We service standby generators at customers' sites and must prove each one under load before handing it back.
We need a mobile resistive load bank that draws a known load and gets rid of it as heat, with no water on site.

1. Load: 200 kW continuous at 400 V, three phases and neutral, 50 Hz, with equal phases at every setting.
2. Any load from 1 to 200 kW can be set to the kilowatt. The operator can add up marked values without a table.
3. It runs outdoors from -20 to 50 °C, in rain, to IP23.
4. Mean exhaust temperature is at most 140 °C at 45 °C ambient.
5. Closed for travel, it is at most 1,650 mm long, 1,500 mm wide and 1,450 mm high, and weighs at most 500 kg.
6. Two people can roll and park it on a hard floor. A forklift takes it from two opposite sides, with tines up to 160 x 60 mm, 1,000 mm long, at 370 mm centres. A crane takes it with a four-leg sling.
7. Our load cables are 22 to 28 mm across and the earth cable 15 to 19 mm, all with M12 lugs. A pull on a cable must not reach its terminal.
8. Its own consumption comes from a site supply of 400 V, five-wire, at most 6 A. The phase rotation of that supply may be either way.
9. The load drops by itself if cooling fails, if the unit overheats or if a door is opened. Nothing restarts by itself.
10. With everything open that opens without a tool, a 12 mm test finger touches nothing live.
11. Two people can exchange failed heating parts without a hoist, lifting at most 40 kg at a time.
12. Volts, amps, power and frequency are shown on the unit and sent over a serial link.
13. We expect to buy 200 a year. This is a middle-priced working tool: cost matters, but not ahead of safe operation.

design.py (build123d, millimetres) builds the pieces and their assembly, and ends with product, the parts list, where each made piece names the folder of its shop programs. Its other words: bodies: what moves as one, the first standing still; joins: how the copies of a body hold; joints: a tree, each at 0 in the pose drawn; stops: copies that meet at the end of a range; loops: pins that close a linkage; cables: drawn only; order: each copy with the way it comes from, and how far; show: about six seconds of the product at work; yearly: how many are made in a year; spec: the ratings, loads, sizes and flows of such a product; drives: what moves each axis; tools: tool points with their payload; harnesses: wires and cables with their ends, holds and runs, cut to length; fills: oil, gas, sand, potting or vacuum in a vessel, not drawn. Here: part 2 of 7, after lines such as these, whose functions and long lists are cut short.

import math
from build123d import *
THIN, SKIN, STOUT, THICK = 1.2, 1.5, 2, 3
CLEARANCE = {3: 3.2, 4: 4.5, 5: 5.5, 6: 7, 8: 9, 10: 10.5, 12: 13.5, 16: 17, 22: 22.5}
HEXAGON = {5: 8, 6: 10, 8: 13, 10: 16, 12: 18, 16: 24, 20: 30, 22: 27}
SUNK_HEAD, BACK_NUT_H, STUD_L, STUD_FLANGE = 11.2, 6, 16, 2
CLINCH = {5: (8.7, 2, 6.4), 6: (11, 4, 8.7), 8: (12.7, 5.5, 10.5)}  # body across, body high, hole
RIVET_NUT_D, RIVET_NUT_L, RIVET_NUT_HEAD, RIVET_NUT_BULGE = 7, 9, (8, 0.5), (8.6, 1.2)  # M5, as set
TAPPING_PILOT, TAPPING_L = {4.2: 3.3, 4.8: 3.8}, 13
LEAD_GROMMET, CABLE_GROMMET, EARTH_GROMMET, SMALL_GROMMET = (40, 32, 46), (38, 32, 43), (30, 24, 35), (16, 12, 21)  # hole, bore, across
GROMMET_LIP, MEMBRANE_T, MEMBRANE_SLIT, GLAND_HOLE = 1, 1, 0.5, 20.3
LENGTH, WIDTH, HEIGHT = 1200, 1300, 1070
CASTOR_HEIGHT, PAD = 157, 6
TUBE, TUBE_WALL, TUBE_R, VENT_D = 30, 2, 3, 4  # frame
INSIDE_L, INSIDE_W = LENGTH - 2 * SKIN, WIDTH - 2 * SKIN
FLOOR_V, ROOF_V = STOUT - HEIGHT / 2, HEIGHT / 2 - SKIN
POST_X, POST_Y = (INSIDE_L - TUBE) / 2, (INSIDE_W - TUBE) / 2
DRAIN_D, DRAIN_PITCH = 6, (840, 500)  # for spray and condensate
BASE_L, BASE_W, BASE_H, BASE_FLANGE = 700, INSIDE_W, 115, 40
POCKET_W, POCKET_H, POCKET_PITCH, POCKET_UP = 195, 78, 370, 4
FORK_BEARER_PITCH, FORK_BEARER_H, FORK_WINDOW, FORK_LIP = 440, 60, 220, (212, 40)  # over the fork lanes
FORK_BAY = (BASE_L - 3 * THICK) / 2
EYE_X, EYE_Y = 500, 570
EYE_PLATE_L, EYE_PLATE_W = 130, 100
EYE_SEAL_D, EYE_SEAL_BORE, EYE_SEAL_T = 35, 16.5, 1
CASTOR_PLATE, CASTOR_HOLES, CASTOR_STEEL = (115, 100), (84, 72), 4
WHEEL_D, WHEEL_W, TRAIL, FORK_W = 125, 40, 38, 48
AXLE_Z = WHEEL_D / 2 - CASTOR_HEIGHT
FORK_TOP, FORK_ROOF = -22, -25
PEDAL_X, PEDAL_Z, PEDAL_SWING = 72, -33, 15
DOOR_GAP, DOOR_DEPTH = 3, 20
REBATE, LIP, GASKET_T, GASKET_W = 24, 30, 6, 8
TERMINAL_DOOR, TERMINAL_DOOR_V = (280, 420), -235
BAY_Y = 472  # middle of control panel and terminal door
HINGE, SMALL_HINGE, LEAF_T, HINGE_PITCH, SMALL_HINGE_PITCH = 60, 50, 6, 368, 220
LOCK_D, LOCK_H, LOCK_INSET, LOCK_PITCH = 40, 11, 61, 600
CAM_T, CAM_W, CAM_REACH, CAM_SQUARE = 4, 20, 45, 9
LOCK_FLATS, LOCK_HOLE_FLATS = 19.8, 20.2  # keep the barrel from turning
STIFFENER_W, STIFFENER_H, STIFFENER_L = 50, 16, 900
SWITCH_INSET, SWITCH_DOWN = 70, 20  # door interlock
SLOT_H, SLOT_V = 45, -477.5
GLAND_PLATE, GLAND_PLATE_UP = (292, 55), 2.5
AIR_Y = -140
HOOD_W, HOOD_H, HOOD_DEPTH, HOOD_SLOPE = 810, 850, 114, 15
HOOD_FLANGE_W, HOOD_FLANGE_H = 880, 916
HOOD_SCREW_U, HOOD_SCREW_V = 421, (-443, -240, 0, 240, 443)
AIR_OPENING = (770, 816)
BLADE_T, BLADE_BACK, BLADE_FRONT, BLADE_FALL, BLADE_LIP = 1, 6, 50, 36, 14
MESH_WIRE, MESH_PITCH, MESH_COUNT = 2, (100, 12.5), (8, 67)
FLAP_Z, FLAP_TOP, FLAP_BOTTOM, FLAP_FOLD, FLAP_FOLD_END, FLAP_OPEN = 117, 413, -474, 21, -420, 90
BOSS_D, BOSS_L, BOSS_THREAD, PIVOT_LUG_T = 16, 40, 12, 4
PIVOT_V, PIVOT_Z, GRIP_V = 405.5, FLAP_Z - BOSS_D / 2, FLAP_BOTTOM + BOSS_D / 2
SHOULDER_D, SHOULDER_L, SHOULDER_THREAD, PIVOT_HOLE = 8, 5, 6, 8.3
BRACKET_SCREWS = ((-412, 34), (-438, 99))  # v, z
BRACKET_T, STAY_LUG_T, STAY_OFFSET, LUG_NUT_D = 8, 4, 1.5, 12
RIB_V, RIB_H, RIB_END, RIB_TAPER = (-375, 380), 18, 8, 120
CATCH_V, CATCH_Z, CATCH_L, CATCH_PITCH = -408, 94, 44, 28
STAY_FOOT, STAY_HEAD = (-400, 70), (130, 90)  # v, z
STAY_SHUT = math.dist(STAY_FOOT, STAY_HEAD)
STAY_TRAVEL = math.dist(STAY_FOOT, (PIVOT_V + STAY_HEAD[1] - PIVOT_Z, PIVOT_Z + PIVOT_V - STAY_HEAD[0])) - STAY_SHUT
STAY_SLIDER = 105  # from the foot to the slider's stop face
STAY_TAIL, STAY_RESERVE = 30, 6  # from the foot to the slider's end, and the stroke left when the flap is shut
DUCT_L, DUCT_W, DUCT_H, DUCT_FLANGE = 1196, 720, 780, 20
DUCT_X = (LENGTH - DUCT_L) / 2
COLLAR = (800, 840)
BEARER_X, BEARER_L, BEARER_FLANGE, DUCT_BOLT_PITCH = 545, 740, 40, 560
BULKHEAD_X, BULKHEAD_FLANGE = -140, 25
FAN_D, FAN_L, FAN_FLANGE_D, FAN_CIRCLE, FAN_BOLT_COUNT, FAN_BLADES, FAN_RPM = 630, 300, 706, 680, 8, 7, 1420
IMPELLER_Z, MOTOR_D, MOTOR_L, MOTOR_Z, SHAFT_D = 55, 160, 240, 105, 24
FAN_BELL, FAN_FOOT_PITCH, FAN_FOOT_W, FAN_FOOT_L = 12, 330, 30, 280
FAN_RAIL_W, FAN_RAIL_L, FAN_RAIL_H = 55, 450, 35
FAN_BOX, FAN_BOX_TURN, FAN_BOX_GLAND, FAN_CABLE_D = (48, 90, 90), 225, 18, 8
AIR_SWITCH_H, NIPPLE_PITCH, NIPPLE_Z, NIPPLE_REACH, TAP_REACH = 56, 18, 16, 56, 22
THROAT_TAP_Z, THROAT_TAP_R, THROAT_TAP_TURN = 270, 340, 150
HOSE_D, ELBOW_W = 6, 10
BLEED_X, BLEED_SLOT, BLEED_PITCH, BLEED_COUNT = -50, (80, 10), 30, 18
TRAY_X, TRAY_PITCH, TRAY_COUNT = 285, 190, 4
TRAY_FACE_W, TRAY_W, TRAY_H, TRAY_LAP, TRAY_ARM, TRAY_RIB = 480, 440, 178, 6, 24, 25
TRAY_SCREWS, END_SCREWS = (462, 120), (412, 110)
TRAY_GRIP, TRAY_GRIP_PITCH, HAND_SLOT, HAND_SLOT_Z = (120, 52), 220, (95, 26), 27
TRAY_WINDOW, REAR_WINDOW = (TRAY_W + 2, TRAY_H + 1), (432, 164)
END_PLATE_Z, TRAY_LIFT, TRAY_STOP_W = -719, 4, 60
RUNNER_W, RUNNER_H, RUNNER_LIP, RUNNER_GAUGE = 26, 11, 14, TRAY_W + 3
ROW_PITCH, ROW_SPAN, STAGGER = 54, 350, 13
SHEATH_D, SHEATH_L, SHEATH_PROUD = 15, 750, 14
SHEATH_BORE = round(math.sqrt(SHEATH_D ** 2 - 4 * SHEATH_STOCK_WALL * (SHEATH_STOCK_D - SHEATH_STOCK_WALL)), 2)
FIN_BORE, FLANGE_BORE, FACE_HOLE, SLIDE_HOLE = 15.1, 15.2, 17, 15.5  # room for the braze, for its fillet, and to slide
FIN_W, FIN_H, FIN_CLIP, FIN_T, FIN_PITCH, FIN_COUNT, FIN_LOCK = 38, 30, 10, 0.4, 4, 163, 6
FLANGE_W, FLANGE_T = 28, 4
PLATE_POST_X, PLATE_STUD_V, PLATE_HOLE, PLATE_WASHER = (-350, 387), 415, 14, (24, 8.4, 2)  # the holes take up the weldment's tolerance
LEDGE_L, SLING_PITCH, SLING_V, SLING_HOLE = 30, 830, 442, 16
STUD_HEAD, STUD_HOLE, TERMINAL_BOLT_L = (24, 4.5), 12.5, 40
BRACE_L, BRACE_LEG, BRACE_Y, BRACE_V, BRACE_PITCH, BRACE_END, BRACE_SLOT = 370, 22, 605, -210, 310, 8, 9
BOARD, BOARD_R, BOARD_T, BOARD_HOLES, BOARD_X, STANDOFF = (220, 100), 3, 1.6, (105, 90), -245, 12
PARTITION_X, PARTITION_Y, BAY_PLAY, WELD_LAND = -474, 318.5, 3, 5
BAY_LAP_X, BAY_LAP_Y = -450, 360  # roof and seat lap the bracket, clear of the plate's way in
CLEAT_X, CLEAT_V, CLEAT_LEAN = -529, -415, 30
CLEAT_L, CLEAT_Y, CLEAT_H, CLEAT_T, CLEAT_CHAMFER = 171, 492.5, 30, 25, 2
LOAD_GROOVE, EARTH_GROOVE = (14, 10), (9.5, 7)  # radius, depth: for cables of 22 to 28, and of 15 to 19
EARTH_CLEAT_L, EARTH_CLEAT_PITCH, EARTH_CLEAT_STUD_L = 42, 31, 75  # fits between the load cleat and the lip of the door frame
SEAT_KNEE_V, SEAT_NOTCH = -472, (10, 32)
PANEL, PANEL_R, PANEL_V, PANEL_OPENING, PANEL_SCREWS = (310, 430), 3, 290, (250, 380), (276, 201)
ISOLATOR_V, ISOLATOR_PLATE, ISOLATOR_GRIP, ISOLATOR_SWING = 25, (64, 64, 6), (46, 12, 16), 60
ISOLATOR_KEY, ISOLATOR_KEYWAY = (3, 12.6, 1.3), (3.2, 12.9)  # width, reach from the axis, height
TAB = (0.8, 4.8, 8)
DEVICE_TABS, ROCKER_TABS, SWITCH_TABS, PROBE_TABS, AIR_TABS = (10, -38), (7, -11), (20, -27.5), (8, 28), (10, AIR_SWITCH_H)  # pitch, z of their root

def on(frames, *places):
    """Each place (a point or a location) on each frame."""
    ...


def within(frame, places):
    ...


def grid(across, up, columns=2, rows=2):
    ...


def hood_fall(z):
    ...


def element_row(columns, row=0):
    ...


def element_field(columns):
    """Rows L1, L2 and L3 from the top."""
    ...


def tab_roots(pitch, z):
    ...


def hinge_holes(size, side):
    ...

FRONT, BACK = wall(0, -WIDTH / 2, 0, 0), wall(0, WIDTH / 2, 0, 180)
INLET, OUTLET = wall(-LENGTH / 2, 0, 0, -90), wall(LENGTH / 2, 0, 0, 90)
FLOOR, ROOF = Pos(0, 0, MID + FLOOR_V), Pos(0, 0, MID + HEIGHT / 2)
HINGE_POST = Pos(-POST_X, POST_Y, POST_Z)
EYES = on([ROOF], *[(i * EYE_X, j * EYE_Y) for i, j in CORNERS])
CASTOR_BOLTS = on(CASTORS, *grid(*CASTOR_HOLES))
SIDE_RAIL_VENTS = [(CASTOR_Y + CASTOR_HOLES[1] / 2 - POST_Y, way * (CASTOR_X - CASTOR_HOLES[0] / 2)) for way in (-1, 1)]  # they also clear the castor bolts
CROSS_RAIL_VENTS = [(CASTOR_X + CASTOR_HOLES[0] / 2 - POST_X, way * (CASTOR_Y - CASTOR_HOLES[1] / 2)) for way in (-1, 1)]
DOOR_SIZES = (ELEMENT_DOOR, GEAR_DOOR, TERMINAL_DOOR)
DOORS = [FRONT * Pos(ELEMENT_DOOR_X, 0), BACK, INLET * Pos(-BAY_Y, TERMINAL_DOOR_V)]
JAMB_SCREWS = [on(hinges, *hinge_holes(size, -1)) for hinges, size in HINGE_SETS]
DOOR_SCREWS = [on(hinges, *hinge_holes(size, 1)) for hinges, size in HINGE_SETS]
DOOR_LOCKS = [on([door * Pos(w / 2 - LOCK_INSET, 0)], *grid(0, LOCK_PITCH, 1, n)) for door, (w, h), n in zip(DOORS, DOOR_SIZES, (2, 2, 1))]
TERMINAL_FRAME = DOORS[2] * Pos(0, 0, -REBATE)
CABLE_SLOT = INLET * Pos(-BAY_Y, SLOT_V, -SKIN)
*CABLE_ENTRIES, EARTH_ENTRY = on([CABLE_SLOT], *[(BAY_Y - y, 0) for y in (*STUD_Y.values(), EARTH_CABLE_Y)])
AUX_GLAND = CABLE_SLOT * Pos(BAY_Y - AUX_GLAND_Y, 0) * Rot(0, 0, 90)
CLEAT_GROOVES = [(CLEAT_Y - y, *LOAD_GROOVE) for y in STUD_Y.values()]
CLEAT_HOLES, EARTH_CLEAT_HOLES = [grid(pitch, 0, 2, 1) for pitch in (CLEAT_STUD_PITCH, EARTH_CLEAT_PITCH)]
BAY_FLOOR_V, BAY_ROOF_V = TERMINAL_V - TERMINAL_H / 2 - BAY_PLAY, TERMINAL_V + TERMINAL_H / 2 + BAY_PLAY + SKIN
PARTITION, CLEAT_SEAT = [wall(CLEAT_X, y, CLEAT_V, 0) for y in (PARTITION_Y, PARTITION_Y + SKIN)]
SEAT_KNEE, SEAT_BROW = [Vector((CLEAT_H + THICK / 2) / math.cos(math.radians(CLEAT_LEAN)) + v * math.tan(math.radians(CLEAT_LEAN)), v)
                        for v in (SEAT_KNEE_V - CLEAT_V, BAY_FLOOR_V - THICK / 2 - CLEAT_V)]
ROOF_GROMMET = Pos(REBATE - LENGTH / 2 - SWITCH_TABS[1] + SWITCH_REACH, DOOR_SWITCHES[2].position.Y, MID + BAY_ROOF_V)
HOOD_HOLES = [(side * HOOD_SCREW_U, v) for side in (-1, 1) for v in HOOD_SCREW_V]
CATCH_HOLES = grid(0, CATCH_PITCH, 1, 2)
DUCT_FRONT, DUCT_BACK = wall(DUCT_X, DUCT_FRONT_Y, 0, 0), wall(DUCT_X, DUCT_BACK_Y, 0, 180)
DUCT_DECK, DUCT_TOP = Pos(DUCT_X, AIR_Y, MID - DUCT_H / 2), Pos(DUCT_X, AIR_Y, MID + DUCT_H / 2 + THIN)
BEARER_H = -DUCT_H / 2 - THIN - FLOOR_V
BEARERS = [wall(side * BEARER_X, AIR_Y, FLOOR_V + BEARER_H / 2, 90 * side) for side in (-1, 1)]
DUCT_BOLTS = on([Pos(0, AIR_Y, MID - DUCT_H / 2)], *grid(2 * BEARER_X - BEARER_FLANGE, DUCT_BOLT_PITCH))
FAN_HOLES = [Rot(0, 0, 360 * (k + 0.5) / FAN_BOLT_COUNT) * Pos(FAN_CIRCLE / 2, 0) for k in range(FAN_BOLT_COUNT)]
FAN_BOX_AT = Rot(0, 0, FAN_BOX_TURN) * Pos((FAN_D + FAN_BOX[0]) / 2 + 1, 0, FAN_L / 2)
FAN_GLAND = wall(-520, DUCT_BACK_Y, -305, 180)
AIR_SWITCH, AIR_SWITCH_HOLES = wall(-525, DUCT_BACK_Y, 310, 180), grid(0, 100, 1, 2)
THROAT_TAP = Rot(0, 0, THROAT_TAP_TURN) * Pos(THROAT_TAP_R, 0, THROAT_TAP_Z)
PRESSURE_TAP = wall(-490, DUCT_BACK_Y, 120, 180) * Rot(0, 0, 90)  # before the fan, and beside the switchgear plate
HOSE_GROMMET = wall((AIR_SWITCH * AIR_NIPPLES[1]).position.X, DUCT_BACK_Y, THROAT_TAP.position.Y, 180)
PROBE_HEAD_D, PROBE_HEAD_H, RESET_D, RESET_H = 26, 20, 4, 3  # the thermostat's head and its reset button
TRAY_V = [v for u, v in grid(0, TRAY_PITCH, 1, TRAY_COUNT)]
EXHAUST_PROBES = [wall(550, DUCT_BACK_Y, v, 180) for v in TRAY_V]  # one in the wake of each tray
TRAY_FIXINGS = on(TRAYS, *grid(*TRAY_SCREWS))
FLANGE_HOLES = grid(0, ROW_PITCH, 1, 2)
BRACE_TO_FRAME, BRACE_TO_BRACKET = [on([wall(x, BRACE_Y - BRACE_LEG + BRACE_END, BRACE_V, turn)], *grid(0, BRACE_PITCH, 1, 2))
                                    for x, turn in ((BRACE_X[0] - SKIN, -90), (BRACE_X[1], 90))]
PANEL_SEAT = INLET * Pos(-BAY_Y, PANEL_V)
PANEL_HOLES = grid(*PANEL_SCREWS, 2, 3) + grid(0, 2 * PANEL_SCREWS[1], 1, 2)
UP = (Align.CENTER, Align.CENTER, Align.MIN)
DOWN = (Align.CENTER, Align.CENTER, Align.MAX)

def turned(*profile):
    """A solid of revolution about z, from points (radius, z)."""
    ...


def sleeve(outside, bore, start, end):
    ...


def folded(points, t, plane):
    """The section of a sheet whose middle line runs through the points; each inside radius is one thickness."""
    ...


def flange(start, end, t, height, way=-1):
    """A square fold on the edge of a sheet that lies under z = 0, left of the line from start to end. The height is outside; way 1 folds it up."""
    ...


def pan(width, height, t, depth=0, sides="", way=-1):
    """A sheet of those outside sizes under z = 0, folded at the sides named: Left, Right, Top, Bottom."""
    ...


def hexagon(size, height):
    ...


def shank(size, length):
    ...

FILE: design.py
def make_rivet_nut():
    """Set in a frame tube, whose face is z = 0."""
    with BuildPart() as piece:
        Cylinder(RIVET_NUT_HEAD[0] / 2, RIVET_NUT_HEAD[1], align=UP)
        Cylinder(RIVET_NUT_D / 2, RIVET_NUT_L, align=DOWN)
        with Locations((0, 0, -TUBE_WALL)):
            Cylinder(RIVET_NUT_BULGE[0] / 2, RIVET_NUT_BULGE[1], align=DOWN)
        Hole(5 / 2)
    return piece.part


def make_weld_stud(length, size=8):
    core = size / 2
    return turned((0, 0), (core, 0), (core, length - 0.6), (core - 0.6, length), (0, length))


def make_earth_stud(size):
    rim, core = size + 1, size / 2
    return turned((0, 0), (rim, 0), (rim, STUD_FLANGE), (core, STUD_FLANGE), (core, STUD_L - 0.6), (core - 0.6, STUD_L), (0, STUD_L))


def make_terminal_stud():
    """Weld bolt M12; its head lies on z = 0, behind the stud plate."""
    with BuildPart() as piece:
        Cylinder(STUD_HEAD[0] / 2, STUD_HEAD[1], align=UP)
        add(shank(12, TERMINAL_BOLT_L))
    return piece.part


def make_plate_washer():
    """ISO 7093."""
    across, bore, thick = PLATE_WASHER
    return sleeve(across, bore, 0, thick)


def make_grommet(sizes, t):
    """Pushed in from the front, until its tapered lip springs out behind the sheet."""
    neck, bore, rim = [size / 2 for size in sizes]
    with BuildPart() as piece:
        add(turned((bore, -t - THICK), (neck - GROMMET_LIP / 2, -t - THICK), (neck + GROMMET_LIP, -t), (neck, -t), (neck, 0), (rim, 0), (rim, THICK), (bore, THICK)))
        fillet(piece.edges().filter_by(GeomType.CIRCLE).group_by(Axis.Z)[-1], THICK / 2)
    return piece.part


def make_entry_grommet(sizes):
    """Its membrane is slit crosswise: a lug passes, and the tongues fold in round the cable."""
    with BuildPart() as piece:
        add(make_grommet(sizes, STOUT))
        with BuildSketch():
            Circle(sizes[0] / 2)
            for turn in (-45, 45):
                Rectangle(sizes[1] - 2 * MEMBRANE_T, MEMBRANE_SLIT, rotation=turn, mode=Mode.SUBTRACT)
        extrude(amount=-MEMBRANE_T)
    return piece.part


def make_board_standoff():
    return sleeve(4.2, 3, 0, STANDOFF)


# ======== Cabinet

def square_tube(length):
    with BuildPart() as piece:
        with BuildSketch():
            RectangleRounded(TUBE, TUBE, TUBE_R)
            RectangleRounded(TUBE - 2 * TUBE_WALL, TUBE - 2 * TUBE_WALL, TUBE_R - TUBE_WALL, mode=Mode.SUBTRACT)
        extrude(amount=length / 2, both=True)
    return piece.part


def frame_tube(length, vents, size):
    with BuildPart() as piece:
        add(square_tube(length))
        with Locations(*[Pos(TUBE / 2, y, z) * Rot(0, 90, 0) for y, z in vents]):
            Hole(size / 2, TUBE / 2)  # vents the tube while it is welded
    return piece.part


def make_post():
    return frame_tube(ROOF_V - FLOOR_V, [(0, 0)], VENT_D)


def make_hinge_post():
    with BuildPart() as piece:
        add(make_post())
        with Locations(*within(HINGE_POST, JAMB_SCREWS[2])):
            Hole(RIVET_NUT_D / 2, TUBE / 2)
    return piece.part


def make_side_rail():
    return frame_tube(INSIDE_L - 2 * TUBE, SIDE_RAIL_VENTS, CLEARANCE[8])


def make_cross_rail():
    return frame_tube(INSIDE_W - 2 * TUBE, CROSS_RAIL_VENTS, CLEARANCE[8])


def make_plate_ledge():
    """The switchgear plate is set down on two of these, and slid back over its studs."""
    return square_tube(LEDGE_L)


def make_floor():
    with BuildPart() as piece:
        Box(INSIDE_L, INSIDE_W, STOUT, align=DOWN)
        with Locations(*within(FLOOR, CASTOR_BOLTS)):
            Hole(8 / 2)  # the castor pad's thread runs on through the floor
        with GridLocations(*DRAIN_PITCH, 2, 3):
            Hole(DRAIN_D / 2)
    return piece.part


def make_roof():
    with BuildPart() as piece:
        Box(INSIDE_L, INSIDE_W, SKIN, align=DOWN)
        with Locations(*within(ROOF, EYES)):
            Hole(CLEARANCE[16] / 2)
    return piece.part


def side_wall(frame, door):
    with BuildPart() as piece:
        with BuildSketch():
            Rectangle(LENGTH, HEIGHT)
            with Locations(*within(frame, [DOORS[door]])):
                Rectangle(*DOOR_SIZES[door], mode=Mode.SUBTRACT)
        extrude(amount=-SKIN)
        with Locations(*within(frame, JAMB_SCREWS[door])):
            Hole(CLINCH[5][2] / 2)
    return piece.part


def make_front_wall():
    return side_wall(FRONT, 0)


def make_back_wall():
    return side_wall(BACK, 1)


def end_wall(air_u):
    with BuildPart() as piece:
        with BuildSketch():
            Rectangle(INSIDE_W, HEIGHT)
            with Locations((air_u, 0)):
                RectangleRounded(*AIR_OPENING, 3, mode=Mode.SUBTRACT)
        extrude(amount=-SKIN)
        with Locations(*on([Pos(air_u, 0)], *HOOD_HOLES)):
            Hole(CLINCH[6][2] / 2)
    return piece.part


def make_outlet_wall():
    return end_wall(AIR_Y)


def make_inlet_wall():
    with BuildPart() as piece:
        add(end_wall(-AIR_Y))
        with BuildSketch():
            with Locations((-BAY_Y, PANEL_V)):
                RectangleRounded(*PANEL_OPENING, PANEL_R)
            with Locations((-BAY_Y, TERMINAL_DOOR_V)):
                Rectangle(*TERMINAL_DOOR)
            with Locations((-BAY_Y, SLOT_V)):
                RectangleRounded(TERMINAL_DOOR[0], SLOT_H, 3)
            with Locations((-BAY_Y, ISOLATOR_V)):
                Circle(CLEARANCE[22] / 2)  # 22 mm hole with keyway
                Rectangle(*ISOLATOR_KEYWAY, align=(Align.CENTER, Align.MIN))
        extrude(amount=-SKIN, mode=Mode.SUBTRACT)
        with Locations(*within(INLET, JAMB_SCREWS[2])):
            Hole(CLEARANCE[RIVET_NUT_HEAD[0]] / 2)
        with Locations(*within(INLET, on([PANEL_SEAT], *PANEL_HOLES))):
            Hole(CLINCH[5][2] / 2)
    return piece.part


def make_gland_plate():
    """Closes the slot from behind, and carries a grommet or gland for each cable. It is not magnetic, as it closes round single phases."""
    with BuildPart() as piece:
        with BuildSketch():
            with Locations((0, GLAND_PLATE_UP)):
                RectangleRounded(*GLAND_PLATE, 3)
        extrude(amount=-STOUT)
        with Locations(*within(CABLE_SLOT, CABLE_ENTRIES)):
            Hole(CABLE_GROMMET[0] / 2)
        with Locations(*within(CABLE_SLOT, [EARTH_ENTRY])):
            Hole(EARTH_GROMMET[0] / 2)
        with Locations(*within(CABLE_SLOT, [AUX_GLAND])):
            Hole(GLAND_HOLE / 2)  # gland hole M20
    return piece.part


def make_bay_partition():
    """Side wall and roof of the terminal bay; its foot steps over the cross rail and follows the cleat's seat."""
    outer, inner, lap = [x - CLEAT_X for x in (-INSIDE_L / 2, PARTITION_X, BAY_LAP_X)]
    floor, top, reach = FLOOR_V - CLEAT_V, BAY_ROOF_V - CLEAT_V, POST_Y - TUBE / 2 - PARTITION_Y
    rail, root, land = Vector(outer + TUBE + 1, floor + TUBE + 1), top - 2 * SKIN, Vector(WELD_LAND, -WELD_LAND)
    with BuildPart() as piece:
        with BuildSketch():
            Polygon((outer, root), (outer, rail.Y), rail, (rail.X, floor), (SEAT_KNEE.X + WELD_LAND, floor), SEAT_KNEE + land, SEAT_BROW + land,
                    (inner, SEAT_BROW.Y - WELD_LAND), (inner, root), align=None)
        extrude(amount=-SKIN)
        add(flange((inner, root), (outer, root), SKIN, reach))
        with Locations((lap, top, -reach)):
            Box(lap - inner, SKIN, PARTITION_Y + reach - BAY_LAP_Y, align=(Align.MAX, Align.MAX, Align.MIN))
        with Locations(*within(PARTITION, [ROOF_GROMMET])):
            Hole(SMALL_GROMMET[0] / 2)
    return piece.part


def make_cleat_seat():
    """Rises from the floor, carries the cleats on its slope, and shuts the terminal bay from below."""
    floor, lap, length = FLOOR_V - CLEAT_V, BAY_LAP_X - CLEAT_X, WIDTH / 2 - REBATE - SKIN - CLEAT_SEAT.position.Y
    with BuildPart() as piece:
        extrude(folded([(SEAT_KNEE.X, floor), SEAT_KNEE, SEAT_BROW, (lap, SEAT_BROW.Y)], THICK, Plane.XY), amount=-length)
        with Locations((lap, SEAT_BROW.Y)):
            Box(BAY_LAP_X - PARTITION_X, THICK, BAY_LAP_Y - CLEAT_SEAT.position.Y, align=(Align.MAX, Align.CENTER, Align.MAX), mode=Mode.SUBTRACT)
        with Locations((SEAT_KNEE.X, floor, -length)):
            Box(THICK, SEAT_NOTCH[1], SEAT_NOTCH[0], align=(Align.CENTER, Align.MIN, Align.MIN), mode=Mode.SUBTRACT)  # clears the side rail, and drains the bay
    return piece.part


def cleat_half(length, grooves, holes, size):
    """One half, with the parting face at y = 0. Its grooves are less than half round, so that the nuts squeeze the cables."""
    half = CLEAT_T / 2
    with BuildPart() as piece:
        Box(length, CLEAT_H, CLEAT_T, align=(Align.CENTER, Align.MIN, Align.CENTER))
        for u, radius, depth in grooves:
            mouth, land = radius + CLEAT_CHAMFER, half - CLEAT_CHAMFER
            with Locations((u, depth - radius)):
                add(turned((0, -half), (mouth, -half), (radius, -land), (radius, land), (mouth, half), (0, half)), mode=Mode.SUBTRACT)
        with Locations(Plane.XZ), Locations(*holes):
            Hole(CLEARANCE[size] / 2)
    return piece.part


def make_cable_cleat():
    """For the four load cables."""
    return cleat_half(CLEAT_L, CLEAT_GROOVES, CLEAT_HOLES, 8)


def make_earth_cleat():
    """Closes by itself, whatever the size of the load cables."""
    return cleat_half(EARTH_CLEAT_L, [(0, *EARTH_GROOVE)], EARTH_CLEAT_HOLES, 5)


def make_pocket_channel():
    with BuildPart() as piece:
        add(pan(BASE_L, BASE_H, THICK, BASE_FLANGE, "TB"))
        with BuildSketch():
            with Locations((0, POCKET_UP)), GridLocations(POCKET_PITCH, 0, 2, 1):
                RectangleRounded(POCKET_W, POCKET_H, 2)
        extrude(amount=-THICK, mode=Mode.SUBTRACT)
    return piece.part


def make_base_channel():
    """Its web runs on into the pocket channels at both ends."""
    with BuildPart() as piece:
        add(pan(BASE_W - 2 * BASE_FLANGE, BASE_H, THICK, BASE_FLANGE, "TB"))
        Box(BASE_W - 2 * THICK, BASE_H - 4 * THICK, THICK, align=DOWN)
    return piece.part


def make_fork_bearer():
    """Bridges a fork lane between two base channels, under the floor at y = 0; its lip is level with the top of the pockets."""
    root = POCKET_UP + (POCKET_H - BASE_H) / 2 + 2 * THICK
    hanging = (Align.CENTER, Align.MAX)
    with BuildPart() as piece:
        with BuildSketch():
            Rectangle(FORK_BAY, FORK_BEARER_H, align=hanging)
            with GridLocations(FORK_BAY, 0, 2, 1):
                Rectangle(2 * BASE_FLANGE, 2 * THICK, align=hanging, mode=Mode.SUBTRACT)
            with Locations((0, root)):
                Rectangle(FORK_WINDOW, FORK_BEARER_H, align=hanging, mode=Mode.SUBTRACT)
        extrude(amount=-THICK)
        add(flange((-FORK_LIP[0] / 2, root), (FORK_LIP[0] / 2, root), THICK, FORK_LIP[1]))
    return piece.part


def make_castor_pad():
    with BuildPart() as piece:
        with BuildSketch():
            RectangleRounded(*CASTOR_PLATE, 5)
        extrude(amount=PAD)
        with Locations(*grid(*CASTOR_HOLES)):
            Hole(8 / 2)
    return piece.part


def make_eye_plate():
    """Fills the corner between two top rails."""
    with BuildPart() as piece:
        with BuildSketch():
            with Locations((POST_X - TUBE / 2 - EYE_X, POST_Y - TUBE / 2 - EYE_Y)):
                RectangleRounded(EYE_PLATE_L, EYE_PLATE_W, 8, align=Align.MAX)
        extrude(amount=PAD / 2, both=True)
        Hole(CLEARANCE[16] / 2)
    return piece.part


def make_lifting_eye():
    """DIN 580, M16."""
    with BuildPart() as piece:
        with Locations(Pos(0, 0, 31) * Rot(90, 0, 0)):
            Torus(24.5, 7)
        split(bisect_by=Plane.XY.offset(3))
        add(turned((0, 0), (17.5, 0), (17.5, 6), (12, 12), (0, 12)))
        add(shank(16, 27))
    return piece.part


def make_eye_seal():
    return sleeve(EYE_SEAL_D, EYE_SEAL_BORE, 0, EYE_SEAL_T)


def make_duct_bearer():
    with BuildPart() as piece:
        add(pan(BEARER_L, BEARER_H, THICK, BEARER_FLANGE, "TB"))
        with GridLocations(170, 0, 4, 1):
            Hole(45)
        with Locations(*within(BEARERS[0], DUCT_BOLTS[::2])):
            Hole(CLINCH[6][2] / 2, 10)
    return piece.part


# ======== Castors; the origin is on the swivel axis, on top of the plate

def make_castor_plate():
    with BuildPart() as piece:
        with BuildSketch():
            RectangleRounded(*CASTOR_PLATE, 10)
        extrude(amount=-CASTOR_STEEL)
        add(turned((0, -4), (38, -4), (38, -10), (8, -10), (8, -25.1), (14, -25.1), (14, -28), (0, -28)))
        with Locations(*grid(*CASTOR_HOLES)):
            Hole(CLEARANCE[8] / 2)
    return piece.part


def make_castor_fork():
    outside = FORK_W / 2 + CASTOR_STEEL
    with BuildPart() as piece:
        with BuildSketch(Plane.XZ) as legs:
            Polygon((-28, FORK_TOP), (-28, -44), (TRAIL - 14, AXLE_Z - 19), (TRAIL + 19, AXLE_Z - 14), (TRAIL + 8, -54),
                    (PEDAL_X + 17, -52), (PEDAL_X + 13, FORK_TOP), align=None)
            fillet(legs.vertices().sort_by(Axis.Y)[:2], 16)
            fillet(legs.vertices().sort_by(Axis.X)[-2:], 5)
        extrude(amount=outside, both=True)
        with Locations((0, 0, FORK_ROOF)):
            Box(2 * WHEEL_D, FORK_W, CASTOR_HEIGHT, align=DOWN, mode=Mode.SUBTRACT)
        add(turned((0, -10.1), (41, -10.1), (41, FORK_ROOF), (0, FORK_ROOF)))
        Hole(8.05)
        with Locations(Pos(TRAIL, 0, AXLE_Z) * Rot(90, 0, 0)):
            Hole(6)
        with Locations(Pos(PEDAL_X, 0, PEDAL_Z) * Rot(90, 0, 0)):
            Cylinder(3, 2 * outside + 4)
        with Locations(*[Pos(x, side * outside, z) * Rot(90, 0, 0) for side in (-1, 1) for x, z in ((28, -30), (32, -43))]):
            Cylinder(2.5, 3)  # rivets of the brake
    return piece.part


def make_castor_axle():
    """M12 bolt with its nut on."""
    outside = FORK_W / 2 + CASTOR_STEEL
    with BuildPart() as piece:
        Cylinder(6, 2 * outside + 18)
        with BuildSketch(Plane.XY.offset(outside), Plane.XY.offset(-outside - 7)):
            RegularPolygon(HEXAGON[12] / 2, 6, major_radius=False)
        extrude(amount=7)
    return piece.part


def make_castor_wheel():
    rim, half, hub = WHEEL_D / 2, WHEEL_W / 2, FORK_W / 2 - 0.2
    with BuildPart() as piece:
        with BuildSketch(Plane.XZ) as section:
            Polygon((6.05, -hub), (18, -hub), (24, -9), (rim - 20, -9), (rim - 13, -half), (rim, -half),
                    (rim, half), (rim - 13, half), (rim - 20, 9), (24, 9), (18, hub), (6.05, hub), align=None)
            fillet(section.vertices().group_by(Axis.X)[-1], 8)
            fillet(section.vertices().filter_by_position(Axis.X, 20, rim - 10), 5)
        revolve(axis=Axis.Z)
        with PolarLocations(35, 6):
            Box(38, 3, WHEEL_W - 14)
    return piece.part


def make_castor_pedal():
    """Built round its pin; pressed down, its shoe meets the tread."""
    shoe = (Vector(TRAIL - PEDAL_X, AXLE_Z - PEDAL_Z) + Vector(WHEEL_D / 2 + 5, 0).rotate(Axis.Z, 50)).rotate(Axis.Z, PEDAL_SWING)
    with BuildPart() as piece:
        with BuildSketch(Plane.XZ):
            Circle(7)
            SlotCenterPoint(shoe / 2, shoe, 10)
            Polygon((0, 6), (0, 2), (23, -2), (33, -20), (53, -25), (53, -22), (35, -17), (25, 1), align=None)
            Polygon((4, 3), (14, 1), (14, FORK_ROOF - PEDAL_Z), (10, FORK_ROOF - PEDAL_Z), align=None)
            Circle(3.05, mode=Mode.SUBTRACT)
        extrude(amount=FORK_W / 2 - 0.2, both=True)
    return piece.part


# ======== Doors

def door_pan(door):
    # The corners of doors and door frames are welded shut and ground; they are drawn open, as folded
    width, height = DOOR_SIZES[door]
    with BuildPart() as piece:
        add(pan(width - 2 * DOOR_GAP, height - 2 * DOOR_GAP, SKIN, DOOR_DEPTH, "LRTB"))
        with Locations(*within(DOORS[door], DOOR_SCREWS[door])):
            Hole(CLEARANCE[5] / 2)
        with BuildSketch(*within(DOORS[door], DOOR_LOCKS[door])):
            Circle(CLEARANCE[22] / 2)
            Rectangle(LOCK_HOLE_FLATS, LOCK_D, mode=Mode.INTERSECT)
        extrude(amount=-SKIN, mode=Mode.SUBTRACT)
    return piece.part


def make_element_door():
    return door_pan(0)


def make_switchgear_door():
    return door_pan(1)


def make_terminal_door():
    return door_pan(2)


def make_door_frame(width, height):
    """The rebate behind an opening: the gasket lies on its lip, and the cams turn in behind it."""
    with BuildPart() as piece:
        add(pan(width + 2 * SKIN, height + 2 * SKIN, SKIN, REBATE, "LRTB", 1))
        with BuildSketch():
            RectangleRounded(width - 2 * LIP, height - 2 * LIP, 5)
        extrude(amount=-SKIN, mode=Mode.SUBTRACT)
        with Locations((width / 2 - SWITCH_INSET, height / 2 - SWITCH_DOWN)):
            Hole(CLEARANCE[10] / 2)
    return piece.part


def make_terminal_door_frame():
    with BuildPart() as piece:
        add(make_door_frame(*TERMINAL_DOOR))
        with BuildSketch(*within(TERMINAL_FRAME, BRACE_TO_FRAME)):
            SlotOverall(BRACE_SLOT, CLEARANCE[5], rotation=90)
        extrude(amount=-SKIN, mode=Mode.SUBTRACT)
    return piece.part


def make_door_gasket(width, height):
    """The door's folded edge sinks a third of the way into it."""
    with BuildPart() as piece:
        with BuildSketch():
            Rectangle(width - 2 * SKIN, height - 2 * SKIN)
            Rectangle(width - 2 * (SKIN + GASKET_W), height - 2 * (SKIN + GASKET_W), mode=Mode.SUBTRACT)
        extrude(amount=GASKET_T)
    return piece.part


def make_door_stiffener():
    return pan(STIFFENER_W, STIFFENER_L, SKIN, STIFFENER_H, "LR")


def hinge_leaf(size, side):
    with BuildPart() as piece:
        with BuildSketch():
            RectangleRounded(size, size, 4)
            with Locations((-side * size / 2, 0)):
                Rectangle(size + 1, size + 1, mode=Mode.SUBTRACT)
        extrude(amount=LEAF_T)
        with Locations(*on([Pos(0, 0, LEAF_T)], *hinge_holes(size, side))):
            CounterSinkHole(CLEARANCE[5] / 2, SUNK_HEAD / 2, counter_sink_angle=90)
    return piece.part


def make_jamb_leaf(size):
    """The fixed half of a surface hinge, with the outer knuckles and the pin."""
    with BuildPart() as piece:
        add(hinge_leaf(size, -1))
        with Locations(Pos(0, 0, LEAF_T) * Rot(90, 0, 0)):
            Cylinder(LEAF_T - 0.3, size)
            Box(2 * LEAF_T + 1, 2 * LEAF_T, size / 2 + 0.2, mode=Mode.SUBTRACT)
            Cylinder(3, size)
    return piece.part


def make_door_leaf(size):
    """The moving half, with the middle knuckle."""
    with BuildPart() as piece:
        add(hinge_leaf(size, 1))
        with Locations(Pos(0, 0, LEAF_T) * Rot(90, 0, 0)):
            Cylinder(LEAF_T - 0.3, size / 2)
            with Locations((0, 0, size / 2), (0, 0, -size / 2)):
                Box(2 * LEAF_T + 1, 2 * LEAF_T, size / 2, mode=Mode.SUBTRACT)
            Hole(3.05)
    return piece.part


def lock_sector(angle, play):
    """The spindle's stop lug, or the track that it runs in."""
    with BuildPart() as piece:
        with BuildSketch(Plane.XZ):
            with Locations((8, 4)):
                Rectangle(6 + 2 * play, 4 + 2 * play)
        revolve(axis=Axis.Z, revolution_arc=angle)
    return piece.part


def make_lock_body():
    with BuildPart() as piece:
        Cone(LOCK_D / 2, LOCK_D / 2 - 2, LOCK_H, align=UP)
        fillet(piece.edges().sort_by(Axis.Z)[-1], 3)
        with BuildSketch():
            Circle(22 / 2)
            Rectangle(LOCK_FLATS, LOCK_D, mode=Mode.INTERSECT)
        extrude(amount=0.2 - REBATE - SKIN)
        with Locations((0, 0, LOCK_H)):
            CounterBoreHole(7.05, 10, 2)
        add(lock_sector(180, 0.05), mode=Mode.SUBTRACT)
    return piece.part


def make_lock_spindle():
    seat = -REBATE - SKIN
    with BuildPart() as piece:
        with Locations((0, 0, seat)):
            Cylinder(7, LOCK_H - seat, align=UP)
            Box(CAM_SQUARE - 0.1, CAM_SQUARE - 0.1, CAM_T - 0.3, align=DOWN)
            Hole(6 / 2, 10)
        add(lock_sector(90, 0))
        with Locations((0, 0, LOCK_H)):
            Box(2, 9, 4, align=DOWN, mode=Mode.SUBTRACT)
    return piece.part


def make_lock_cam():
    with BuildPart() as piece:
        with BuildSketch():
            with Locations(((CAM_REACH - CAM_W / 2) / 2, 0)):
                RectangleRounded(CAM_REACH + CAM_W / 2, CAM_W, 6)
            Rectangle(CAM_SQUARE, CAM_SQUARE, mode=Mode.SUBTRACT)
        extrude(amount=-CAM_T)
        with BuildSketch(Plane.YZ.offset(CAM_REACH)):
            Polygon((-CAM_W / 2, -2.5), (-2, 0), (-CAM_W / 2, 0), align=None)  # the ramp draws the door in
        extrude(amount=-CAM_W, mode=Mode.SUBTRACT)
    return piece.part


def make_door_switch():
    with BuildPart() as piece:
        with Locations((0, 0, -SKIN)):
            Box(46, 18, -SWITCH_TABS[1] - SKIN, align=DOWN)
            Cylinder(10 / 2, 14, align=UP)
            Cylinder(3, REBATE, align=UP)
        with Locations(*tab_roots(*SWITCH_TABS)):
            Box(*TAB, align=DOWN)
    return piece.part


# ======== Hoods and flaps; the origin is the middle of the air opening, on the wall

def make_right_cheek():
    web = (HOOD_W - SKIN) / 2
    with BuildPart() as piece:
        extrude(folded([(HOOD_FLANGE_W / 2, SKIN / 2), (web, SKIN / 2), (web, HOOD_DEPTH)], SKIN, Plane.XZ), amount=HOOD_FLANGE_H / 2, both=True)
        with BuildSketch(Plane.YZ.offset(HOOD_W / 2 + SKIN)):
            for way in (-1, 1):
                root, tip, clear = way * HOOD_H / 2 - hood_fall(2 * SKIN), way * HOOD_H / 2 - hood_fall(HOOD_DEPTH), way * HOOD_H
                Polygon(*[(root, 0), (clear, 0), (clear, HOOD_DEPTH), (tip, HOOD_DEPTH), (root, 2 * SKIN)][::way], align=None)
        extrude(amount=-2 * SKIN, mode=Mode.SUBTRACT)
        with Locations(*[(HOOD_SCREW_U, v) for v in HOOD_SCREW_V]):
            Hole(CLEARANCE[6] / 2)
        with Locations(*on([Plane.YZ.offset(web).location], *BRACKET_SCREWS)):
            Hole(CLEARANCE[5] / 2)
    return piece.part


def make_left_cheek():
    with BuildPart() as piece:
        add(make_right_cheek())
        mirror(about=Plane.YZ, mode=Mode.REPLACE)
    return piece.part


def hood_slope(way, reach):
    """The hood's roof (way 1) or sill (-1); both fall outward to shed rain."""
    slope = math.radians(HOOD_SLOPE)
    root, tip = way * (HOOD_H - SKIN / math.cos(slope)) / 2, reach - SKIN / 2 * math.sin(slope)
    line = [(way * HOOD_FLANGE_H / 2, SKIN / 2), (root - hood_fall(SKIN / 2), SKIN / 2), (root - hood_fall(tip), tip)]
    with BuildPart() as piece:
        extrude(folded(line, SKIN, Plane.YZ), amount=HOOD_W / 2 - SKIN, both=True)
    return piece.part


def make_hood_roof():
    return hood_slope(1, HOOD_DEPTH)


def make_hood_sill():
    return hood_slope(-1, FLAP_Z)


def make_louvre_blade():
    back, front, fall = BLADE_BACK + BLADE_T / 2, BLADE_FRONT - BLADE_T / 2, BLADE_FALL / 2
    line = [(fall + BLADE_LIP, back), (fall, back), (-fall, front), (-fall - BLADE_LIP, front)]
    with BuildPart() as piece:
        extrude(folded(line, BLADE_T, Plane.YZ), amount=HOOD_W / 2 - SKIN, both=True)
    return piece.part


def make_guard_mesh():
    # Square wires in one plane
    rim = Wire.make_rect(*[pitch * count + MESH_WIRE for pitch, count in zip(MESH_PITCH, MESH_COUNT)])
    opening = Wire.make_rect(*[pitch - MESH_WIRE for pitch in MESH_PITCH])
    with BuildPart() as piece:
        extrude(Face(rim, [Pos(*point) * opening for point in grid(*MESH_PITCH, *MESH_COUNT)]), amount=MESH_WIRE, dir=(0, 0, -1), clean=False)
    return piece.part


def make_flap():
    edge = HOOD_W / 2 - 2 * SKIN
    with BuildPart() as piece:
        with Locations((0, (FLAP_TOP + FLAP_BOTTOM) / 2)):
            Box(2 * edge, FLAP_TOP - FLAP_BOTTOM, SKIN, align=DOWN)
        add(flange((edge, FLAP_FOLD_END), (edge, FLAP_TOP), SKIN, FLAP_FOLD, 1))
        add(flange((-edge, FLAP_TOP), (-edge, FLAP_FOLD_END), SKIN, FLAP_FOLD, 1))
    return piece.part


def make_flap_boss():
    with BuildPart() as piece:
        Cylinder(BOSS_D / 2, BOSS_L, align=DOWN)
        CounterBoreHole(5 / 2, 6 / 2, BOSS_THREAD)
    return piece.part


def make_grip_tube():
    return sleeve(BOSS_D, BOSS_D - 2 * SKIN, 2 * SKIN - HOOD_W / 2, HOOD_W / 2 - 2 * SKIN)


def make_tube_plug():
    with BuildPart() as piece:
        Cylinder(BOSS_D / 2, 6, align=UP)
        fillet(piece.edges().sort_by(Axis.Z)[-1], 2)
        Cylinder(BOSS_D / 2 - SKIN + 0.04, 12, align=DOWN)  # its ribs as they lie in the tube
    return piece.part


def make_pivot_lug():
    """Stands on the hood's sloping roof; built round its hole."""
    back, front = [(HOOD_H / 2 - hood_fall(PIVOT_Z + step) - PIVOT_V, step) for step in (-16, 4)]
    with BuildPart() as piece:
        with BuildSketch(Plane.YZ):
            Circle(BOSS_D / 2 - 0.5)
            Polygon(back, (4, -6), (0, 7), front, align=None)
            Circle(PIVOT_HOLE / 2, mode=Mode.SUBTRACT)
        extrude(amount=PIVOT_LUG_T / 2, both=True)
    return piece.part


def make_stay_lug():
    """An eye for the stay, on a rib that stiffens the raised flap."""
    skin, (low, high) = FLAP_Z - STAY_HEAD[1], [v - STAY_HEAD[0] for v in RIB_V]
    with BuildPart() as piece:
        with BuildSketch(Plane.YZ):
            Polygon((low, skin), (low, skin - RIB_END), (-RIB_TAPER, skin - RIB_H), (RIB_TAPER, skin - RIB_H), (high, skin - RIB_END), (high, skin), align=None)
            Circle(LUG_NUT_D)
            Rectangle(2 * LUG_NUT_D, skin, align=(Align.CENTER, Align.MIN))
            Circle(LUG_NUT_D / 2 + 0.1, mode=Mode.SUBTRACT)
        extrude(amount=STAY_LUG_T / 2, both=True)
    return piece.part


def make_lug_weld_nut():
    return sleeve(LUG_NUT_D, 6, -SHOULDER_THREAD, 0)


def make_flap_catch():
    """Its floating pole plates look along x, at the shut flap."""
    reach, front = FLAP_Z - CATCH_Z, (Align.MAX, Align.CENTER, Align.MIN)
    with BuildPart() as piece:
        with Locations((reach - 2, 0)):
            Box(reach + 4, CATCH_L, THICK, align=front)
            Box(15, CATCH_L, 13, align=front)
        with Locations((reach, 0, 2.5), (reach, 0, 9)):
            Box(2, CATCH_PITCH, 1.5, align=front)
        with Locations(*CATCH_HOLES):
            Hole(CLEARANCE[4] / 2)
    return piece.part

def make_stay_bracket():
    with BuildPart() as piece:
        with BuildSketch(Plane.YZ) as outline:
            Polygon((-20, -46), (-2, -46), (14, 4), (14, 38), (-47, 38), align=None)
            fillet(outline.vertices(), 4)
            Circle(6 / 2, mode=Mode.SUBTRACT)
            with Locations(*[(v - STAY_FOOT[0], z - STAY_FOOT[1]) for v, z in BRACKET_SCREWS]):
                Circle(5 / 2, mode=Mode.SUBTRACT)
            with Locations((CATCH_V - STAY_FOOT[0], CATCH_Z - STAY_FOOT[1])), GridLocations(CATCH_PITCH, 0, 2, 1):
                Circle(4 / 2, mode=Mode.SUBTRACT)
        extrude(amount=BRACKET_T / 2, both=True)
    return piece.part


def make_stay_sleeve():
    """The outer part of a self-locking telescopic stay, along x from its foot."""
    bottom, stop = STAY_TAIL - STAY_RESERVE, STAY_SLIDER + STAY_TRAVEL
    along = (Align.MIN, Align.CENTER, Align.CENTER)
    with BuildPart() as piece:
        with BuildSketch(Plane.XY.offset(0.2)):
            SlotCenterPoint((8, 0), (0, 0), 18)
        extrude(amount=SHOULDER_L - 0.4)
        with Locations((14, 0, STAY_OFFSET + SHOULDER_L / 2)):
            Box(stop + 30, 18, 7.6, align=along)
        with Locations((bottom, 0, STAY_OFFSET + SHOULDER_L / 2)):
            Box(stop - bottom, 15.2, SHOULDER_L - 0.2, align=along, mode=Mode.SUBTRACT)
            Box(STAY_SHUT, 12.2, SHOULDER_L - 0.2, align=along, mode=Mode.SUBTRACT)
        Hole(SHOULDER_D / 2 + 0.1)
    return piece.part


def make_stay_slider():
    with BuildPart() as piece:
        with BuildSketch(Plane.XY.offset(STAY_OFFSET + 0.2)):
            with Locations((STAY_SLIDER, 0)):
                Rectangle(STAY_SLIDER - STAY_TAIL, 15, align=(Align.MAX, Align.CENTER))
                Rectangle(STAY_SHUT - STAY_SLIDER, 12, align=(Align.MIN, Align.CENTER))
            with Locations((STAY_SHUT, 0)):
                Circle(9)
                Circle(SHOULDER_D / 2 + 0.1, mode=Mode.SUBTRACT)
        extrude(amount=SHOULDER_L - 0.4)
    return piece.part


# ======== Duct and fan

def duct_wall(tray_u, window):
    with BuildPart() as piece:
        add(pan(DUCT_L, DUCT_H, THIN, DUCT_FLANGE, "TB", 1))
        with Locations(*[(tray_u, v) for v in TRAY_V]):
            Box(*window, THIN, align=DOWN, mode=Mode.SUBTRACT)
    return piece.part


def make_duct_front():
    with BuildPart() as piece:
        add(duct_wall(TRAY_X - DUCT_X, TRAY_WINDOW))
        with Locations(*within(DUCT_FRONT, TRAY_FIXINGS)):
            Hole(CLINCH[6][2] / 2)
    return piece.part


def make_duct_back():
    with BuildPart() as piece:
        add(duct_wall(DUCT_X - TRAY_X, REAR_WINDOW))
        with Locations(*within(DUCT_BACK, [PRESSURE_TAP, *EXHAUST_PROBES])):
            Hole(CLEARANCE[10] / 2)
        with Locations(*within(DUCT_BACK, [FAN_GLAND])):
            Hole(GLAND_HOLE / 2)  # gland hole M20
        with Locations(*within(DUCT_BACK, [HOSE_GROMMET])):
            Hole(SMALL_GROMMET[0] / 2)
        with Locations(*within(DUCT_BACK, on([AIR_SWITCH], *AIR_SWITCH_HOLES))):
            Hole(TAPPING_PILOT[4.8] / 2)
        with BuildSketch():
            with Locations((DUCT_X - BLEED_X, 0)), GridLocations(0, BLEED_PITCH, 1, BLEED_COUNT):
                SlotOverall(*BLEED_SLOT)  # cold air from the fan flushes the cabinet
        extrude(amount=-THIN, mode=Mode.SUBTRACT)
    return piece.part


def make_duct_top():
    return pan(DUCT_L, DUCT_W + 2 * DUCT_FLANGE, THIN)


def make_duct_deck():
    with BuildPart() as piece:
        add(make_duct_top())
        with Locations(*within(DUCT_DECK, DUCT_BOLTS)):
            Hole(CLEARANCE[6] / 2)
    return piece.part


def make_duct_collar():
    """Lies on the outlet wall and keeps hot air out of the cabinet."""
    with BuildPart() as piece:
        with BuildSketch():
            RectangleRounded(*COLLAR, 5)
            Rectangle(DUCT_W, DUCT_H, mode=Mode.SUBTRACT)
        extrude(amount=THIN)
    return piece.part


def make_fan_bulkhead():
    with BuildPart() as piece:
        add(pan(DUCT_W, DUCT_H, STOUT, BULKHEAD_FLANGE, "LRTB"))
        Hole(FAN_D / 2)
        with Locations(*FAN_HOLES):
            Hole(CLINCH[8][2] / 2)
    return piece.part


def make_tray_runner():
    """Its outer edge is turned up to guide the tray."""
    end = DUCT_W / 2 - 2 * STOUT
    with BuildPart() as piece:
        add(pan(RUNNER_W, DUCT_W, STOUT, RUNNER_H, "LTB"))
        add(flange((RUNNER_W / 2, -end), (RUNNER_W / 2, end), STOUT, RUNNER_LIP, 1))
    return piece.part


def make_fan_rail():
    """The fan slides in on two of these, at the height of its bolts."""
    return pan(FAN_RAIL_W, FAN_RAIL_L, STOUT, FAN_RAIL_H, "LR")


def make_fan_casing():
    """Casing, inlet bell, feet, struts and size 90 motor; z points upstream from the flange. A socket passes the bell straight to each bolt."""
    bore, throat, sole = FAN_D / 2, FAN_L - FAN_BELL, FAN_RAIL_H - DUCT_H / 2
    with BuildPart() as piece:
        with BuildSketch():
            with Locations((0, sole)), GridLocations(FAN_FOOT_PITCH, 0, 2, 1):
                Rectangle(FAN_FOOT_W, THICK, align=(Align.CENTER, Align.MIN))
                Rectangle(THICK, bore, align=(Align.CENTER, Align.MIN))
            Circle(bore + 1, mode=Mode.SUBTRACT)
        extrude(amount=FAN_FOOT_L)
        with BuildSketch(Plane.XZ):
            with BuildLine():
                Polyline((bore, throat), (bore, 0), (FAN_FLANGE_D / 2, 0), (FAN_FLANGE_D / 2, THICK), (bore + STOUT, THICK), (bore + STOUT, throat))
                RadiusArc((bore + STOUT, throat), (bore + FAN_BELL, FAN_L - STOUT), FAN_BELL - STOUT)
                Line((bore + FAN_BELL, FAN_L - STOUT), (bore + FAN_BELL, FAN_L))
                RadiusArc((bore, throat), (bore + FAN_BELL, FAN_L), FAN_BELL)
            make_face()
        revolve(axis=Axis.Z)
        with Locations(*FAN_HOLES):
            Hole(CLEARANCE[10] / 2, THICK)
        with Locations((0, 0, MOTOR_Z + 50)), PolarLocations(bore / 2, 4):
            Box(bore + 2, 5, 90, align=UP)
        with Locations((0, 0, MOTOR_Z)):
            add(turned((0, 0), (MOTOR_D / 2 - 15, 0), (MOTOR_D / 2, 15), (MOTOR_D / 2, MOTOR_L - 25), (MOTOR_D / 2 - 25, MOTOR_L), (0, MOTOR_L)))
            Hole(SHAFT_D / 2 + 0.05, MOTOR_L - 30)
        with Locations((0, 0, MOTOR_Z + 20)), PolarLocations(MOTOR_D / 2, 20, 9):
            Box(24, 3, MOTOR_L - 55, align=UP)  # cooling ribs
        with Locations(FAN_BOX_AT):
            Box(*FAN_BOX)  # terminal box
        with Locations(FAN_BOX_AT * Pos(FAN_BOX[0] / 2, 0) * Rot(0, 90, 0)):
            add(hexagon(16, FAN_BOX_GLAND))
        with Locations(THROAT_TAP):  # measuring nipple, open to the throat
            with Locations((ELBOW_W / 2, 0)):
                Box(THROAT_TAP_R + ELBOW_W / 2 - bore - 1, ELBOW_W, ELBOW_W, align=(Align.MAX, Align.CENTER, Align.CENTER))
            add(hose_nipple(TAP_REACH))
            with Locations(Pos(), Rot(0, -90, 0)):
                Cylinder(1.25, THROAT_TAP_R - bore + 1, align=UP, mode=Mode.SUBTRACT)
    return piece.part


def make_fan_impeller():
    with BuildPart() as blade:
        for radius, chord, pitch in ((75, 105, 42), (190, 125, 29), (305, 130, 21)):
            with BuildSketch(Plane.YZ.offset(radius)):
                Rectangle(chord, 4, rotation=pitch)
        loft()
    with BuildPart() as piece:
        add(turned((0, -40), (90, -40), (100, -30), (100, 40), (70, 40), (70, -30), (25, -30), (25, 40), (0, 40)))
        Cylinder(SHAFT_D / 2, MOTOR_Z + MOTOR_L - 30.1 - IMPELLER_Z, align=UP)
        with PolarLocations(0, FAN_BLADES):
            add(blade.part)
    return piece.part


def make_cable_gland():
    with BuildPart() as piece:
        add(turned((0, -13), (10, -13), (10, 0), (11, 0), (11, 22), (8, 27), (0, 27)))
        with BuildSketch(Plane.XY, Plane.XY.offset(12)):
            RegularPolygon(12, 6, major_radius=False)
        extrude(amount=6)
        Hole(FAN_CABLE_D / 2)
    return piece.part


def hose_nipple(reach):
    """Barbed for a hose of 4 bore."""
    return turned((1.25, 0), (2, 0), (2, reach - 5), (2.5, reach - 5), (1.8, reach), (1.25, reach))


def make_pressure_tap():
    """An elbow; its nipple points along x."""
    spout = Pos(0, 0, NIPPLE_Z) * Rot(0, 90, 0)
    with BuildPart() as piece:
        add(hexagon(10, 5))
        add(shank(10, 9))
        Box(ELBOW_W, ELBOW_W, NIPPLE_Z + ELBOW_W / 2, align=UP)
        with Locations(spout):
            add(hose_nipple(TAP_REACH))
            Cylinder(1.25, TAP_REACH, align=UP, mode=Mode.SUBTRACT)
        with Locations((0, 0, NIPPLE_Z + 2)):
            Hole(1.5, 2 * NIPPLE_Z)
    return piece.part


def make_exhaust_thermostat():
    """Two switches in series in one head: the thermostat closes again as it cools, the cut-out stays open until its button is pressed."""
    with BuildPart() as piece:
        add(hexagon(10, 6))
        add(shank(10, 10))
        Cylinder(3, 150, align=DOWN)
        Cylinder(7, PROBE_TABS[1], align=UP)
        with Locations((0, 0, PROBE_TABS[1])):
            Cylinder(PROBE_HEAD_D / 2, PROBE_HEAD_H, align=DOWN)
            with Locations((0, PROBE_HEAD_D / 2 - RESET_D)):
                Cylinder(RESET_D / 2, RESET_H, align=UP)
        with Locations(*tab_roots(*PROBE_TABS)):
            Box(*TAB, align=UP)
    return piece.part


# ======== Trays and elements; an element is built along z from its middle

def make_tray(columns):
    """A face that carries the elements and two grips, with two angle arms that slide on the runners and turn up to hold the end plate."""
    middle, floor, rear = STOUT / 2, (STOUT - TRAY_H) / 2, END_PLATE_Z + STOUT / 2
    foot, top, flat, rib = 2 * STOUT - TRAY_H / 2, TRAY_H / 2 + TRAY_LAP, TRAY_W / 2 - 2 * STOUT, (TRAY_W - STOUT) / 2
    grip = top + 1.5 * STOUT
    with BuildPart() as piece:
        extrude(folded([(top, middle), (floor, middle), (floor, rear), (END_SCREWS[1] / 2 + 12, rear)], STOUT, Plane.YZ), amount=flat, both=True)
        with Locations((0, (foot + top) / 2)):
            Box(TRAY_FACE_W, top - foot, STOUT, align=UP)
        with Locations((0, 0, -TRAY_ARM)):
            Box(TRAY_W - 2 * TRAY_ARM, TRAY_PITCH, DUCT_W, align=DOWN, mode=Mode.SUBTRACT)
        for side in (-1, 1):
            arm = [(side * (flat - STOUT), floor), (side * rib, floor), (side * rib, TRAY_RIB - TRAY_H / 2)]
            extrude(folded(arm, STOUT, Plane.XY.offset((middle + rear) / 2)), amount=(middle - rear) / 2 - 3.5 * STOUT, both=True)
            tab = [(top - STOUT, middle), (grip, middle), (grip, TRAY_GRIP[1])]
            extrude(folded(tab, STOUT, Plane.YZ.offset(side * TRAY_GRIP_PITCH / 2)), amount=TRAY_GRIP[0] / 2, both=True)
        fillet(piece.edges().filter_by(Axis.Y).group_by(Axis.Z)[-1], 10)
        with BuildSketch(Plane.XZ.offset(-grip)):
            with Locations((0, HAND_SLOT_Z)), GridLocations(TRAY_GRIP_PITCH, 0, 2, 1):
                SlotOverall(*HAND_SLOT)
        extrude(amount=STOUT, both=True, mode=Mode.SUBTRACT)
        with Locations(*element_field(columns)):
            Hole(FACE_HOLE / 2, THICK)
        with Locations(*grid(*TRAY_SCREWS), *on([Pos(*point) for point in element_row(columns)], *FLANGE_HOLES)):
            Hole(CLEARANCE[6] / 2, THICK)
        with Locations(*on([Pos(0, 0, rear)], *grid(*END_SCREWS))):
            Hole(4 / 2, THICK)
    return piece.part


def make_end_plate(columns):
    """The sheaths slide in it as they grow. Its tab catches under the front window, until the drawn tray is lifted over."""
    with BuildPart() as piece:
        with BuildSketch():
            with Locations((0, -TRAY_LIFT / 2)):
                RectangleRounded(TRAY_W, TRAY_H - 1 - TRAY_LIFT, 2)
            with Locations((0, -TRAY_H / 2)):
                RectangleRounded(TRAY_STOP_W, 2 * TRAY_LIFT, 2)
        extrude(amount=-THIN)
        with Locations(*element_field(columns)):
            Hole(SLIDE_HOLE / 2)
        with Locations(*grid(*END_SCREWS)):
            Hole(CLEARANCE[4] / 2)
    return piece.part


def make_element_sheath():
    return sleeve(SHEATH_D, SHEATH_BORE, -SHEATH_L / 2, SHEATH_L / 2)


def fin_outline():
    with BuildSketch() as outline:
        Rectangle(FIN_W, FIN_H)
        chamfer(outline.vertices(), FIN_CLIP)
    return outline.sketch


def make_element_fins():
    with BuildPart() as plate:
        extrude(fin_outline(), amount=FIN_T)
    with BuildPart() as piece:
        with BuildSketch():
            Circle(FIN_BORE / 2 + FIN_T)
            with GridLocations(0, FIN_H - FIN_T, 1, 2):
                Rectangle(FIN_LOCK, FIN_T)
        extrude(amount=FIN_PITCH * (FIN_COUNT - 1))
        with Locations(*[(0, 0, FIN_PITCH * k) for k in range(FIN_COUNT)]):
            add(plate.part)
        Hole(FIN_BORE / 2)
    return piece.part


def make_element_flange():
    """Brazed on the clamped ends of one column: three elements, one of each phase."""
    with BuildPart() as piece:
        with BuildSketch():
            SlotCenterToCenter(2 * ROW_PITCH, FLANGE_W, rotation=90)
        extrude(amount=-FLANGE_T)
        with GridLocations(0, ROW_PITCH, 1, 3):
            Hole(FLANGE_BORE / 2)
        with Locations(*FLANGE_HOLES):
            Hole(6 / 2)
    return piece.part
